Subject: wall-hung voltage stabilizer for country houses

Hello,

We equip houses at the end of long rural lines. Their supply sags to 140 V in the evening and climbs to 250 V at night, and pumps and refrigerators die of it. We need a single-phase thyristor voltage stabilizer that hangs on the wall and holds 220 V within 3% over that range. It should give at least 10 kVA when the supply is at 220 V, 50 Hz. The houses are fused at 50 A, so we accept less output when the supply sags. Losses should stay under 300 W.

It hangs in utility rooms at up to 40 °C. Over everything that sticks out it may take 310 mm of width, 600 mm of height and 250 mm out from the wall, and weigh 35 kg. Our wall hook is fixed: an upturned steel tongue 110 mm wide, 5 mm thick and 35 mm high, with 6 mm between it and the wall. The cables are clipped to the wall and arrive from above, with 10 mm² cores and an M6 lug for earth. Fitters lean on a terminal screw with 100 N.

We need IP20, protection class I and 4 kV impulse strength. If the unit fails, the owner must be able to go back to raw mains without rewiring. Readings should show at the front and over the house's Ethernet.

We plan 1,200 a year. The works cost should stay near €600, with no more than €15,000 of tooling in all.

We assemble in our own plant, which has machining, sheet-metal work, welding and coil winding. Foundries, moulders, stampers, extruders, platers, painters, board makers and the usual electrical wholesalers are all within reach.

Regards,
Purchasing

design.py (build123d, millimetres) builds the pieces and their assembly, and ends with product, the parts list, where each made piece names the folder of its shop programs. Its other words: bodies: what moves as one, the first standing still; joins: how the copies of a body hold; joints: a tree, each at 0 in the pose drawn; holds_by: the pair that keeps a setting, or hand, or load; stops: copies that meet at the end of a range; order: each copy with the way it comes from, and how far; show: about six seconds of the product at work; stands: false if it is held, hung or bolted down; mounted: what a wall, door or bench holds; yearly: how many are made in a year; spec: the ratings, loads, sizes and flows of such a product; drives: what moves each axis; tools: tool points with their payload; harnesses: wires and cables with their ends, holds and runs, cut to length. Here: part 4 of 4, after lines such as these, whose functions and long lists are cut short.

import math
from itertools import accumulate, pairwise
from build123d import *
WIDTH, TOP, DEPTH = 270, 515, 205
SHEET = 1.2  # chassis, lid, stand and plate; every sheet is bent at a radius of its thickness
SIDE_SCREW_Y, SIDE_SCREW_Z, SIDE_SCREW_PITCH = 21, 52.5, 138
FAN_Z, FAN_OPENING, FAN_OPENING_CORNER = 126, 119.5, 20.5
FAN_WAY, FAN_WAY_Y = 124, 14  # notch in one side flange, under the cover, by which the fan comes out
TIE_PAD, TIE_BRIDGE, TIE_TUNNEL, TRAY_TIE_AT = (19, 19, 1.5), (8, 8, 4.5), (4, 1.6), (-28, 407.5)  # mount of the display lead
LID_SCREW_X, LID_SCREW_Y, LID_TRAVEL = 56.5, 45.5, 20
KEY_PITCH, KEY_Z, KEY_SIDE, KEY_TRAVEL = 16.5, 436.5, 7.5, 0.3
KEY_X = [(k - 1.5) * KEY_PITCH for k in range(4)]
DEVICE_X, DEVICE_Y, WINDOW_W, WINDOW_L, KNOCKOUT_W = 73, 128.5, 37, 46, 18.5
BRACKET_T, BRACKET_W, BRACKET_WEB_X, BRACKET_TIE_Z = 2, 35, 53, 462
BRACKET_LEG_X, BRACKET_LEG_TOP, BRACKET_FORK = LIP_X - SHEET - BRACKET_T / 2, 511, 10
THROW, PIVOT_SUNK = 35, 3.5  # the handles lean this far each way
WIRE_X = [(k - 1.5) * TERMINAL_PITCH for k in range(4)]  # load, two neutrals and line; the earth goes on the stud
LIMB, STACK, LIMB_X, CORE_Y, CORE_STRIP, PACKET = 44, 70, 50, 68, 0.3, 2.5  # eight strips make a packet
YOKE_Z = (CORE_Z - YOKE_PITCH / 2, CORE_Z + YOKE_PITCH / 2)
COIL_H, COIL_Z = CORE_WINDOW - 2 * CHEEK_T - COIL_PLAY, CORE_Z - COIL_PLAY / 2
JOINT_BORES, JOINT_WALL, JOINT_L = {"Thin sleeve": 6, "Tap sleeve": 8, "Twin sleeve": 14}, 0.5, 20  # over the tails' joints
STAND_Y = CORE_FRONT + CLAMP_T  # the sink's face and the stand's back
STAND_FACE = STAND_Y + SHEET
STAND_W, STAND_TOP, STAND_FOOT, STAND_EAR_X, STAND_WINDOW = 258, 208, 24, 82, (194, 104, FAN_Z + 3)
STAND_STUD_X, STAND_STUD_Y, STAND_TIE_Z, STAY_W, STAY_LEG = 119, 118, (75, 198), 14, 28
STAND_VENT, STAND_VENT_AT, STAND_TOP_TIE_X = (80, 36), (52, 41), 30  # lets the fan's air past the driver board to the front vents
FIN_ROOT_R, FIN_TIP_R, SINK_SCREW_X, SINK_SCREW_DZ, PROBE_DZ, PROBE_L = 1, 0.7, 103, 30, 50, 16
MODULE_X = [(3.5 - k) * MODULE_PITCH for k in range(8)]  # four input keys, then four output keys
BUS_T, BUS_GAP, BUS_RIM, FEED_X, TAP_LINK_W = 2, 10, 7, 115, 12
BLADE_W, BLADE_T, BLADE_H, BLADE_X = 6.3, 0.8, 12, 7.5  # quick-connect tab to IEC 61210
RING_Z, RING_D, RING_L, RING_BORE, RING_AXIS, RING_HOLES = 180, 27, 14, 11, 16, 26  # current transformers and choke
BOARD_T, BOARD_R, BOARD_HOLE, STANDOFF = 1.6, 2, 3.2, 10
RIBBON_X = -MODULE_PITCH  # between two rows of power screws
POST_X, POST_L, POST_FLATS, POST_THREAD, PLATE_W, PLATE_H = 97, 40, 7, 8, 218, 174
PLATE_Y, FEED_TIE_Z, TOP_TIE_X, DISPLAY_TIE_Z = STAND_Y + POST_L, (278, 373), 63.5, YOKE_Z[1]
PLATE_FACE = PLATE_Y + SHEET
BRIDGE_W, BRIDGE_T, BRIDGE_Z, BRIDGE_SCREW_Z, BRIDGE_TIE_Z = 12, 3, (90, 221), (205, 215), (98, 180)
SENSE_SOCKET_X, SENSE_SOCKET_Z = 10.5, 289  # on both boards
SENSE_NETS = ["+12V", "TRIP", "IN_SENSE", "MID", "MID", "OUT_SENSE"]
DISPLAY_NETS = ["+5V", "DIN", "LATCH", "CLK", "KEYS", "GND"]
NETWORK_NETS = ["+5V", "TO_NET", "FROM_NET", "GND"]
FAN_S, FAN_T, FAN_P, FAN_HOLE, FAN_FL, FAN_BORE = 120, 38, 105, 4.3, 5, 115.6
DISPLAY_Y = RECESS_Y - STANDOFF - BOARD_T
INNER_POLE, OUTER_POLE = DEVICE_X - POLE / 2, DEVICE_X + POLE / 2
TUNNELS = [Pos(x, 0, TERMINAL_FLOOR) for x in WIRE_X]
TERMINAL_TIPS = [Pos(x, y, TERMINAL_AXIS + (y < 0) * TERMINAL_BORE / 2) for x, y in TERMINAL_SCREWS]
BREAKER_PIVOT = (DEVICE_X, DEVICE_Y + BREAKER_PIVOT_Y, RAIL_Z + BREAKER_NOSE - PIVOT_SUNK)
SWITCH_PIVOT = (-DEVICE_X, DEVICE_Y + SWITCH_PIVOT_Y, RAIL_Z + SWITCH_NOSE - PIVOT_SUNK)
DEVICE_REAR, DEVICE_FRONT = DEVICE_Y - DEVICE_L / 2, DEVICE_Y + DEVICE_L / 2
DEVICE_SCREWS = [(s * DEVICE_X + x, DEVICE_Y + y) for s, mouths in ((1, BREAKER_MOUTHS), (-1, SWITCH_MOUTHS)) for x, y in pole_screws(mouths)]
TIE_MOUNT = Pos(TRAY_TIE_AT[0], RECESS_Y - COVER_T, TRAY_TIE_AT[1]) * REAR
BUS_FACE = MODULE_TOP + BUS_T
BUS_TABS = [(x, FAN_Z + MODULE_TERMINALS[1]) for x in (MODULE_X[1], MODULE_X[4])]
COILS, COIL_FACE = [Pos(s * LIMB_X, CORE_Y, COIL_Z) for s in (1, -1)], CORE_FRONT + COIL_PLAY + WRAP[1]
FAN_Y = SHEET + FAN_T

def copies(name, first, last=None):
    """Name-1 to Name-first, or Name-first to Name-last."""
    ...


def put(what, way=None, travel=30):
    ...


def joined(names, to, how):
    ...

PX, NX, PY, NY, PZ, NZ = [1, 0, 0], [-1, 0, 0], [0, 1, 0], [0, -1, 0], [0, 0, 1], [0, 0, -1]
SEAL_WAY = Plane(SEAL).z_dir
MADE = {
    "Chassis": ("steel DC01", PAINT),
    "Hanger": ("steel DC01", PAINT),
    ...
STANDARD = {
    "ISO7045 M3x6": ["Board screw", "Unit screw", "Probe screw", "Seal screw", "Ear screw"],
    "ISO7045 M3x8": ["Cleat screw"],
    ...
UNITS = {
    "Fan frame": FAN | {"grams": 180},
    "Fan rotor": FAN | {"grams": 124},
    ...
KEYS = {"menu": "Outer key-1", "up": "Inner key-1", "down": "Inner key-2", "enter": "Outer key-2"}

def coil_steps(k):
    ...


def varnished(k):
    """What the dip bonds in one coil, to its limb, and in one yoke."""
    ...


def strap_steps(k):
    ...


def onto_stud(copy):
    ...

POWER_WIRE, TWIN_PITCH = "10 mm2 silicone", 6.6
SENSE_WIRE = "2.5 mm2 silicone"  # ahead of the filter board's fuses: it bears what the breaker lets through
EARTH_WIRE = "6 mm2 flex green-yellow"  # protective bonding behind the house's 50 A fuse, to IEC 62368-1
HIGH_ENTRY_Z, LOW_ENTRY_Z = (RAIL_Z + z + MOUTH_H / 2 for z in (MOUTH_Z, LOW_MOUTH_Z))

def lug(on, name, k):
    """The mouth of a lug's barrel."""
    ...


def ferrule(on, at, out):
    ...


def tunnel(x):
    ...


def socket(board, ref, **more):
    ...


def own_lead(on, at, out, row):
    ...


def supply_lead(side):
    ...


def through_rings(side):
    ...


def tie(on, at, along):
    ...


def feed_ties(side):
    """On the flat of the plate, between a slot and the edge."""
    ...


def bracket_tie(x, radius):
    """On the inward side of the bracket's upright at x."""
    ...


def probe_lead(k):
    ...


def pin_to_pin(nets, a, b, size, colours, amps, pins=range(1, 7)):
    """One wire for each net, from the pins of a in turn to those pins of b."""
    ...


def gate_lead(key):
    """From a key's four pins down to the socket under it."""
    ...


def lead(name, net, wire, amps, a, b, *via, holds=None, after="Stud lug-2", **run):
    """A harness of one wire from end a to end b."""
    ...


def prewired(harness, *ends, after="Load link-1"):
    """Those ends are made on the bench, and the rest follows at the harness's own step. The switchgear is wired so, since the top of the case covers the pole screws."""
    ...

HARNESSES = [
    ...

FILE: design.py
    prewired(lead("Output feed", "OUT", f"{POWER_WIRE} black", 50, ferrule("Mode switch-1", [-OUTER_POLE, DEVICE_REAR, LOW_ENTRY_Z], NY), lug("Bus plate-2", "Power lug", 9),
                  177, [-OUTER_POLE, 54, LOW_ENTRY_Z], [-92, 54, 426], [-109, 120, 408], "upper", FEED_TIE_Z[1] - FEED_TIE_Z[0], "lower", 160, *through_rings(-1),
                  holds=feed_ties(-1), dressed=True, cover="sleeve"), "a"),
    lead("Core earth", "PE", EARTH_WIRE, 0, lug("Core clamp-2", "Bond lug", 1), lug("Earth stud-1", "Stud lug", 1),
         74, "bracket", 125, [-46, 98, 482], [-50, 69, 481], [-67, 40, 496], holds={"bracket": bracket_tie(-BRACKET_WEB_X, 2.8)}, after="Stud lug-1"),

    *[gate_lead(key) for key in range(1, len(MODULE_X) + 1)],
    {"name": "Bus sensing", "after": "@control plate",
     "ends": {"board": socket("Filter", "J1"),
              **{net: {"on": f"Bus tab-{k}", "by": "flag", "at": [x + BLADE_X, BUS_FACE + BLADE_H, z], "out": PZ} for k, (net, (x, z)) in enumerate(zip(("in", "out"), BUS_TABS), 1)}},
     "runs": [["in", 95, "board"], ["out", 120, [20, 161, 178], "board"]],
     "wires": [["IN", "in.1", "board.1", f"{SENSE_WIRE} brown", 0.25], ["OUT", "out.1", "board.2", f"{SENSE_WIRE} black", 0.05]]},
    prewired({"name": "Filter returns", "after": "@control plate",
     "ends": {"board": socket("Filter", "J2"), "block": tunnel(WIRE_X[2]), "clamp": lug("Core clamp-2", "Bond lug", 2),
              "trip": ferrule("Breaker-1", [INNER_POLE, DEVICE_REAR, (HIGH_ENTRY_Z + LOW_ENTRY_Z) / 2], NY) | {"row": NZ, "pitch": HIGH_ENTRY_Z - LOW_ENTRY_Z}},
     "holds": {"plate": tie("Board plate-1", [TOP_TIE_X, PLATE_FACE + 4.5, YOKE_Z[1]], PZ), "bracket": bracket_tie(BRACKET_WEB_X, 3.8)},
     "runs": [["board", 55, "plate"], *[{"via": via, "cover": "sleeve"} for via in (["plate", 92, "bracket"], ["plate", 82, [73, 130, 418], "clamp"])],  # over the plate's edge
              ["bracket", 92, [26, 90, 489], "block"], ["bracket", 100, [42, 92, 482], [48, 62, 476], "trip"]],
     "wires": [["SHUNT", "board.1", "trip.1", "1.5 mm2 silicone red", 1], ["N", "board.2", "trip.2", "1.5 mm2 silicone blue", 1],
               ["N", "board.3", "block.1", f"{SENSE_WIRE} blue", 1], ["PE", "board.4", "clamp.1", f"{SENSE_WIRE} green-yellow"]]}, "trip"),
    {"name": "Primary", "after": "Filter board-1", "ends": {"coil": supply_lead(1), "board": socket("Filter", "J3", keyed="three-way housing with an empty middle")},
     "runs": [{"via": ["coil", 70, [40, 187, 350], [35, 193, 332], "board"], "cover": "sleeve"}],
     "wires": pin_to_pin(["PRIMARY", "N"], "coil", "board", "AWG22 600 V", "brown blue", 0.2, (1, 3))},
    {"name": "Secondary", "after": "Control board-1", "ends": {"coil": supply_lead(-1), "board": socket("Control", "J1")},
     "runs": [{"via": ["coil", 70, [-40, 185, 350], [-30, 193, 334], "board"], "cover": "twisted"}],
     "wires": pin_to_pin(["AC1", "AC2"], "coil", "board", "AWG20", "yellow yellow", 1.4)},
    {"name": "Sense", "after": "Control board-1", "ends": {"filter": socket("Filter", "J4"), "control": socket("Control", "J2")},
     "runs": [["filter", 55, [0, 189, SENSE_SOCKET_Z], "control"]],
     "wires": pin_to_pin(SENSE_NETS, "filter", "control", "AWG24", "red orange white grey grey violet", 0.04)},
    {"name": "Driver ribbon", "after": "@control plate", "ends": {"driver": socket("Driver", "J9", exit=PZ), "control": socket("Control", "J7", exit=NZ)},
     "holds": {name: tie("Ribbon bridge-1", [RIBBON_X, PLATE_FACE + BRIDGE_T + 0.8, z], PZ) | {"row": NX} for name, z in zip(("lower", "upper"), BRIDGE_TIE_Z)},
     "runs": [["driver", 100, "lower", BRIDGE_TIE_Z[1] - BRIDGE_TIE_Z[0], "upper", 58, "control"]],
     "cables": [{"kind": "ribbon 10-way", "from": "driver", "to": "control", "amps": 0.2}]},
    {"name": "Fan and network", "after": "@control plate",
     "ends": {"fan": own_lead("Fan frame-1", [-FAN_S / 2, FAN_Y - FAN_FL / 2, FAN_Z], NX, PZ), "network": socket("Network", "J1"),
              "power": socket("Control", "J10"), "serial": socket("Control", "J9")},
     "holds": {name: tie("Sink stand-1", [2 - STAND_W / 2, STAND_Y - 3, z], PZ) for name, z in zip(("lower", "upper"), STAND_TIE_Z)},
     "runs": [{"via": via, "cover": "sleeve"} for via in (
         ["network", 110, [-90, 69, 34], [-120, 91, 46], "lower", 124, "upper"], ["fan", 147, [-98, 42, 134], [-122, 80, 160], "upper"],
         ["upper", 143, [-126, 103, 222], [-124, 127, 230], [-120, 159, 228], [-100, 181, 240], "serial"], ["upper", 150, [-127, 102, 226], [-127, 125, 240], [-121, 159, 244], [-100, 181, 256], "power"])],
     "wires": pin_to_pin(["+12V", "FAN"], "fan", "power", "AWG24", "red black", 0.55) + pin_to_pin(NETWORK_NETS, "network", "serial", "AWG24", "red white grey black", 0.2)},
    {"name": "Current", "after": "@control plate",
     "ends": {"coil": own_lead("Current transformer-1", [-FEED_X, STAND_FACE + RING_AXIS + RING_D / 2, RING_Z], PY, PZ), "board": socket("Control", "J3")},
     "runs": [{"via": ["coil", 145, [-106, 167, 196], [-80, 187, 240], [-82, 187, 266], "board"], "cover": "twisted"}],
     "wires": pin_to_pin(["CT", "MID"], "coil", "board", "AWG22 PTFE", "white grey", 0.03, (1, 3))},
    {"name": "Input current", "after": "Lead cleat-1",
     "ends": {"coil": own_lead("Current transformer-2", [FEED_X - 9, STAND_FACE + 4, RING_Z], NX, PZ), "board": socket("Control", "J11", after="@control plate")},
     "holds": {name: tie("Sink stand-1", [s * STAND_TOP_TIE_X, STAND_FACE + 1.5, STAND_TOP - 2], NX) for name, s in (("near", 1), ("far", -1))},
     "runs": [{"via": ["coil", 90, [70, 111, 201], "near", 2 * STAND_TOP_TIE_X, "far", 110, [-48, 126, 208], [-49, 160, 210], [-53, 179, 222], "board"], "cover": "sleeve"}],
     "wires": pin_to_pin(["CT_LINE", "MID"], "coil", "board", "AWG24 PTFE", "violet grey", 0.03, (1, 3))},
    {"name": "Sink probe", "after": "@control plate",
     "ends": {"probe": own_lead("Sink probe-1", [-PROBE_L, STAND_Y + 2.2, FAN_Z + PROBE_DZ], NX, PZ), "board": socket("Control", "J4")},
     "runs": [{"via": ["probe", 142, [-44, 117, 178], [-49, 153, 182], [-44, 177, 214], "board"], "cover": "sleeve"}],
     "wires": pin_to_pin(["T_SINK", "GND"], "probe", "board", "AWG26 PTFE", "white black", 0.001)},
    {"name": "Coil probes", "after": "@autotransformer",
     "ends": {"coarse": probe_lead(1), "fine": probe_lead(2), "board": socket("Control", "J5", after="Plate screw-1")},
     "holds": {"tape": {"by": "tape", "on": "Coil wrap-2", "at": [-LIMB_X - LIMB / 2, COIL_FACE + 1.8, COIL_Z - 4], "along": NX}},  # glass cloth
     "runs": [{"via": via, "cover": "sleeve"} for via in (["coarse", 110, "tape"], ["fine", 25, "tape"], ["tape", 125, [-110, 131, 302], [-119, 155, 296], [-102, 178, 288], "board"])],
     "wires": pin_to_pin(["T_COARSE", "GND"], "coarse", "board", "AWG26 PTFE", "white black", 0.001) + pin_to_pin(["T_FINE", "GND"], "fine", "board", "AWG26 PTFE", "grey black", 0.001, (3, 4))},
    # The display lead and the cover's earth share one sleeved loop, which hangs beside the transformer and lets the cover come 280 forward.
    # The earth wire takes any pull, from the bracket to the cover's stud; both branches of the display lead stay slack. The tie on the tray is releasable.
    {"name": "Cover loom", "after": "Stud lug-2",
     "ends": {"stud": lug("Earth stud-1", "Stud lug", 2), "cover": lug("Cover earth stud-1", "Bond lug", 3), "display": socket("Display", "J1"), "control": socket("Control", "J8")},
     "holds": {"plate": tie("Board plate-1", [2.5 - PLATE_W / 2, PLATE_FACE + 2, DISPLAY_TIE_Z], PZ),
               "bracket": tie("Rail bracket-1", [2 - BRACKET_LEG_X, DEVICE_Y - BRACKET_W / 2 - 3.9, BRACKET_TIE_Z], NZ),
               "fork": {"at": [-76, 176, 383], "along": [1, 0, 1]},
               "tray": tie("Tie mount-1", list((TIE_MOUNT * Pos(0, 0, TIE_BRIDGE[2] + 1.9)).position), PZ)},
     "runs": [["stud", 95, [-120, 90, 494], "bracket"], ["fork", 23, "cover"], *[{"via": via, "cover": "sleeve"} for via in (
         ["control", 108, [-74, 181, 331], [-97, 168, 340], "plate", 149, [-115, 138, 414], [-122, 94, 450], [-126, 90, 474], "bracket"],
         ["bracket", 380, [-129, 100, 380], [-128, 98, 300], [-128, 122, 266], [-127, 160, 290], [-112, 173, 340], "fork"],
         ["fork", 72, [-56, 168, 384], [-36, 172, 388], "tray", 68, [-26, 163, 428], [-12, 152, 430], "display"])]],
     "wires": [["PE", "stud.1", "cover.1", EARTH_WIRE, 0], *pin_to_pin(DISPLAY_NETS, "control", "display", "AWG26", "red orange yellow white grey black", 0.1)]},
]

product = {
    "name": "Single-phase thyristor voltage stabilizer, 11 kVA",
    "yearly": 1200,
    "pieces": {
        **{name: {"folder": name.lower().replace(" ", "_"), "material": material, "finish": finish} for name, (material, finish) in MADE.items()},
        **{name: {"bought": size} for size, names in STANDARD.items() for name in names},
        **UNITS,
    },
    "bodies": {
        "case": ["Chassis-1"],
        "rotor": ["Fan rotor-1"],
        "breaker handle": ["Breaker handle-1"],
        "mode handle": ["Mode handle-1"],
        "lid": ["Terminal lid-1"],
        **{f"{name} key": [copy] for name, copy in KEYS.items()},
    },
    "joins": [
        ["Hanger-1", "Chassis-1", "weld"],  # TIG, round its three edges
        *joined(copies("Core ledge", 2), "Chassis-1", "weld"),  # two spots each
        ["Recess tray-1", "Cover-1", "weld"],  # TIG tacks from inside
        ["Cover earth stud-1", "Recess tray-1", "weld"],  # capacitor discharge
        ["Sink stay-1", "Sink stand-1", "weld"],  # two spots
        *joined(copies("Case nut", 15) + copies("Stand stud", 3) + copies("Lip stud", 2) + copies("Ear post", 2) + ["Seal nut-1"], "Chassis-1", "press"),
        *joined(copies("Bracket nut", 8), "Rail bracket-1", "press"),
        ["Breaker-1", "DIN rail-1", "snap"],
        ["Mode switch-1", "DIN rail-2", "snap"],
        *joined(copies("Seat nut", 2), "Terminal bracket-1", "press"),
        *[[f"Strap nut-{k + 1}", f"Core strap-{k % 2 + 1}", "press"] for k in range(4)],
        *joined(copies("Standoff", 10) + copies("Unit nut", 6) + copies("Cleat post", 2), "Sink stand-1", "press"),
        *joined(copies("Standoff", 11, 18) + copies("Unit nut", 7, 10), "Board plate-1", "press"),
        *joined(copies("Standoff", 19, 22), "Recess tray-1", "press"),
        *varnished(1), *varnished(2),
        ["Common winding-1", "Coarse winding-1", "solder"],  # their tails, in one lap with the leads
        *joined(["LED display-1", *copies("Key switch", 4)], "Display board-1", "solder"),
        *joined(["Overlay-1", "Recess liner-1", "Tie mount-1"], "Recess tray-1", "glue"),  # self-adhesive
        ["Bypass label-1", "Chassis-1", "glue"],  # likewise
    ],
    "joints": [
        {"name": "fan", "type": "hinge", "on": "case", "moves": "rotor", "at": [0, FAN_Y, FAN_Z], "axis": NY},
        {"name": "breaker", "type": "hinge", "on": "case", "moves": "breaker handle", "at": BREAKER_PIVOT, "axis": NX, "range": [0, 2 * THROW], "holds_by": ["Breaker-1", "Breaker handle-1"]},
        {"name": "mode", "type": "hinge", "on": "case", "moves": "mode handle", "at": SWITCH_PIVOT, "axis": NX, "range": [0, 2 * THROW], "holds_by": ["Mode switch-1", "Mode handle-1"]},
        {"name": "lid", "type": "slide", "on": "case", "moves": "lid", "at": [0, LID_SCREW_Y, TOP], "axis": PY, "range": [0, LID_TRAVEL], "holds_by": ["Lid screw-1", "Terminal lid-1"]},
        *[{"name": name, "type": "slide", "on": "case", "moves": f"{name} key", "at": [x, DISPLAY_Y + BOARD_T + 2, KEY_Z], "axis": NY, "range": [0, KEY_TRAVEL]} for name, x in zip(KEYS, KEY_X)],
    ],
    "stops": [
        *[{"joint": "breaker", "at": at, "between": ["Breaker handle-1", "Breaker-1"]} for at in (0, 2 * THROW)],
        *[{"joint": "mode", "at": at, "between": ["Mode handle-1", "Mode switch-1"]} for at in (0, 2 * THROW)],
        *[{"joint": "lid", "at": at, "between": ["Terminal lid-1", "Lid screw-1"]} for at in (0, LID_TRAVEL)],
        *[{"joint": name, "at": at, "between": [copy, f"Key switch-{k}"]} for k, (name, copy) in enumerate(KEYS.items(), 1) for at in (0, KEY_TRAVEL)],
    ],
    "drives": [{"joint": "fan", "by": ["Fan frame-1", "Fan rotor-1"], "rated": 0.013, "peak": 0.025, "speed": 16800, "brake": False}],  # torques estimated from 6.6 W at 2,800 rpm
    "tools": [],  # it carries neither work nor tool
    "order": [
        put("Chassis-1"),
        put(copies("Core ledge", 2), PY, 210), put("Hanger-1", NY), put(copies("Ear post", 2), PY, 215),
        put(copies("Case nut", 4), PX), put(copies("Case nut", 5, 8), NX), put(copies("Case nut", 9, 13), NZ), put(copies("Case nut", 14, 15), PY),
        put(copies("Stand stud", 3), NZ, 15), put("Lip stud-1", PX), put("Lip stud-2", NX), put("Seal nut-1", list(-SEAL_WAY)),
        {"group": "earth stud", "steps": [put("Earth stud-1"), put("Earth nut-3", NZ), put("Earth lock washer-1", PZ)]},
        put("@earth stud", NZ, 40),
        *[put(copy, PZ) for copy in ("Earth lock washer-3", "Earth nut-1", "Earth washer-1", "Earth nut-2")],
        put(copies("Wall spacer", 2), NY), put(copies("Spacer screw", 2), NY),
        {"group": "terminal bracket", "steps": [put("Terminal bracket-1"), put(copies("Seat nut", 2), NZ, 60)]},
        put("@terminal bracket", PY, 210), put(copies("Ear screw", 2), PY, 210),
        put(["Terminal housing-1", *copies("Terminal tunnel", len(TUNNELS)), "Terminal jumper-1", *copies("Terminal screw", len(TERMINAL_TIPS))], PZ, 60),
        put(copies("Seat screw", 2), PZ, 70),
        {"group": "switchgear", "steps": [
            put("Rail bracket-1"), put(copies("Bracket nut", 8), NZ, 70), put(copies("DIN rail", 2), PZ, 70), put(copies("Rail screw", 4), PZ, 70),
            put(["Breaker-1", "Breaker handle-1"], PZ, 70), put(["Mode switch-1", "Mode handle-1"], PZ, 70),
            put("Feed link-1", PY), put("Load link-1", PY), put(copies("Pole screw", len(DEVICE_SCREWS)), PZ, 40)]},
        {"put": ["@switchgear"], "path": [[0, 0, -40], [0, 140, 0]]},
        put(copies("Bracket screw", 4), PZ),
        *[{"put": [f"{name}-{k}"], "path": [[way, 0, 0], [0, 30, 0], [0, 0, -15], [0, 70, 0]]} for k, way in ((1, -12), (2, 12)) for name in ("Lip lock washer", "Lip nut")],
        put("Power lug-10", NZ), put("Lug washer-3", NZ), put("Lug nut-3", NX), put("Lug screw-3", NZ),
        {"group": "autotransformer", "steps": [
            coil_steps(1), coil_steps(2), strap_steps(1), strap_steps(2),
            # The core is laid up strip by strip, and its upper yoke is laced in over the coils
            put("Core yoke-1"), put(copies("Core limb", 2), PZ, 60), put(copies("Coil cheek", 2), PZ, 170),
            put("@coil 1", PZ, 170), put("@coil 2", PZ, 170), put(copies("Coil cheek", 3, 4), PZ, 60), put("Core yoke-2", PZ, 60), put(copies("Coil wedge", 4), PZ, 160),
            put(copies("Bolt sleeve", 4), PY, 100), put("@strap 1", NY), put("@strap 2", NY),
            *[{"put": [f"Core clamp-{k}"], "path": [[0, 3, 0], [0, 0, way]]} for k, way in ((1, -60), (2, 60))],  # behind the tails
            put(copies("Insulating washer", 4), PY), put(copies("Bolt washer", 4), PY), put(copies("Core bolt", 4), PY, 120),
            put(copies("Core washer", 4), NY), put(copies("Core nut", 4), NY),
            # The leads are soldered on here and their sleeves pushed over the joints. After the probes the whole is dipped and baked, with the leads' free ends held out of the varnish.
            put(copies("Thin sleeve", 2), PZ, JOINT_L), put(["Thin sleeve-3", *copies("Tap sleeve", 6), *copies("Twin sleeve", 2)], NZ, JOINT_L),
            put(copies("Coil probe", 2), PY)]},
        put("@autotransformer", PY, 210),
        put(copies("Mount washer", 4), NY), put(copies("Mount screw", 4), NY), put(copies("Bond lug", 2), PY, 110), onto_stud("Stud lug-1"),

        {"group": "power stage", "steps": [
            put("Sink stand-1"), put("Sink stay-1", NY),
            put(copies("Standoff", 6) + copies("Unit nut", 6) + copies("Cleat post", 2), NY), put(copies("Standoff", 7, 10), PY),
            put("Heat sink-1", NY, 100), put(copies("Sink screw", 4), PY), put("Sink probe-1", PY), put("Probe screw-1", PY),
            put(copies("Thyristor module", 8), PY), put(copies("Module washer", 16), PY), put(copies("Module screw", 16), PY, 45),
            put(copies("Bus plate", 2), PY), put(copies("Bus tab", 2), PY), put(copies("Power washer", 9, 24), PY), put(copies("Power screw", 9, 24), PY),
            put([*copies("Current transformer", 2), "Ferrite choke-1"], PY, 40), put(copies("Unit screw", 6), PY, 45), put("Lead cleat-1", PY), put(copies("Cleat screw", 2), PY),
            put("Driver board-1", PY), put(copies("Board screw", 6), PY, 35), put("Network board-1", NY, 90), put(copies("Board screw", 7, 10), NY, 90)]},
        {"put": ["@power stage"], "path": [[0, 0, 10], [0, 200, 0]]},
        *[{"put": copies(name, 2), "path": [[0, 0, 15], [0, 100, 0]]} for name in ("Stand lock washer", "Stand nut")],
        *[{"put": [copy], "path": [[0, 0, 15], [0, 24, 0], [-70, 0, 0]]} for copy in ("Stand lock washer-3", "Stand nut-3")],
        put(copies("Stand lock washer", 4, 5), PY, 110), put(copies("Stand screw", 2), PY, 110),
        put("Tap link-1", PY, 80), put(copies("Power lug", 7), PY, 80), put(copies("Power washer", 8), PY, 80), put(copies("Power screw", 8), PY, 80),
        put(copies("Bond lock washer", 2), PY, 110), put(copies("Bond screw", 2), PY, 110), put(copies("Plate post", 4), PY, 110),
        *[{"put": copies("Post nut", k, k + 1), "path": [[0, -8, 0], [way, 0, 0]]} for k, way in ((1, -50), (3, 50))],
        {"group": "fan", "steps": [put(["Fan frame-1", "Fan rotor-1"]), put("Fan guard-2", PY), put(copies("Fan screw", 5, 8), PY)]},
        {"put": ["@fan"], "path": [[0, FAN_WAY_Y - SHEET + 0.7, 0], [0, 0, SIDE_SCREW_Z + SIDE_SCREW_PITCH / 2 - FAN_Z], [200, 0, 0]]},
        put("Fan guard-1", NY), put(copies("Fan screw", 4), NY),
        {"group": "control plate", "steps": [
            put("Board plate-1"), put(copies("Standoff", 11, 18) + copies("Unit nut", 7, 10), NY),
            put(["Supply transformer-1", "Ribbon bridge-1"], PY), put(copies("Unit screw", 7, 10), PY, 60),
            put(["Control board-1", "Filter board-1"], PY, 50), put(copies("Board screw", 11, 18), PY, 50)]},
        put("@control plate", PY, 70), put(copies("Plate lock washer", 4), PY, 70), put(copies("Plate screw", 4), PY, 70),
        put(copies("Power lug", 8, 9), PY), put(copies("Lug washer", 2), PY), put("Lug nut-1", PX), put("Lug nut-2", NX), put(copies("Lug screw", 2), PY),
        *[onto_stud(copy) for copy in ("Stud lug-2", "Earth washer-2", "Earth lock washer-2", "Earth nut-4")],
        {"group": "front", "steps": [
            {"group": "display", "steps": [
                put("Display board-1"), put("LED display-1", PY), *[put([f"Key switch-{k}", copy], PY) for k, copy in enumerate(KEYS.values(), 1)]]},
            put("Recess tray-1"), put(copies("Standoff", 19, 22), PY, 40), put("Cover earth stud-1", NY), put("Cover-1", PY, 200), put(["Recess liner-1", "Tie mount-1"], NY, 200),
            put("@display", NY, 180), put(copies("Board screw", 19, 22), NY, 170),
            *[put(copy, NY, 180) for copy in ("Bond lug-3", "Cover earth washer-1", "Bond lock washer-3", "Cover earth nut-1")], put("Overlay-1", PY)]},
        put("@front", PY, 200),
        put(copies("Cover screw", 4), NX), put(copies("Cover screw", 5, 8), PX), put(copies("Cover screw", 9, 11), PZ),
        put("Seal cup-1", list(SEAL_WAY)), put("Seal screw-1", list(SEAL_WAY)),
        put("Terminal lid-1", PZ), put(copies("Lid lock washer", 2), PZ), put(copies("Lid screw", 2), PZ), put("Bypass label-1", PZ),
    ],
    "harnesses": HARNESSES,
    "show": [
        {"move": {"breaker": 2 * THROW}, "seconds": 0.5},
        {"move": {"lid": LID_TRAVEL, "mode": 2 * THROW}, "seconds": 1},  # the lid's screws are slackened first
        {"move": {"lid": 0, "mode": 0}, "seconds": 1},
        {"move": {"breaker": 0}, "seconds": 0.5},
        *[{"light": True, "move": {name: at}, "seconds": 0.25} for name in KEYS for at in (KEY_TRAVEL, 0)],
        {"light": True, "move": {"fan": 1440}, "seconds": 3, "steady": True},
    ],
    "stands": False,
    "mounted": ["Hanger-1", "Wall spacer-1", "Wall spacer-2"],  # the hanger rests on a hook and the spacers lean on the wall; nothing is bolted
    "spec": {
        "grams": 27500,
        "volts": 220, "amps": 50, "hz": 50, "watts": 11000,  # 50 A is the limit at the input too, so 132 V gives 6.6 kVA
        "ka": 6, "bil_kv": 4, "watts_lost": 240, "cooling": "AF", "ip": 20,
        "loads": [{"on": "Terminal screw-4", "newtons": 100, "way": NZ}],  # the fitter's screwdriver
        "mates": [
            ["DIN rail-1", "DIN rail"], ["DIN rail-2", "DIN rail"], ["Breaker-1", "DIN foot"], ["Mode switch-1", "DIN foot"],
            ["Thyristor module-1", "module 20"], ["Heat sink-1", "sink 20", [MODULE_X[0], STAND_Y, FAN_Z], PY],
            ["Earth stud-1", "stud M6"],
        ],
        "swap": {"pull": PY, "grip": "Cover-1", "release": "screws", "live": False, "tools": True},
    },
}
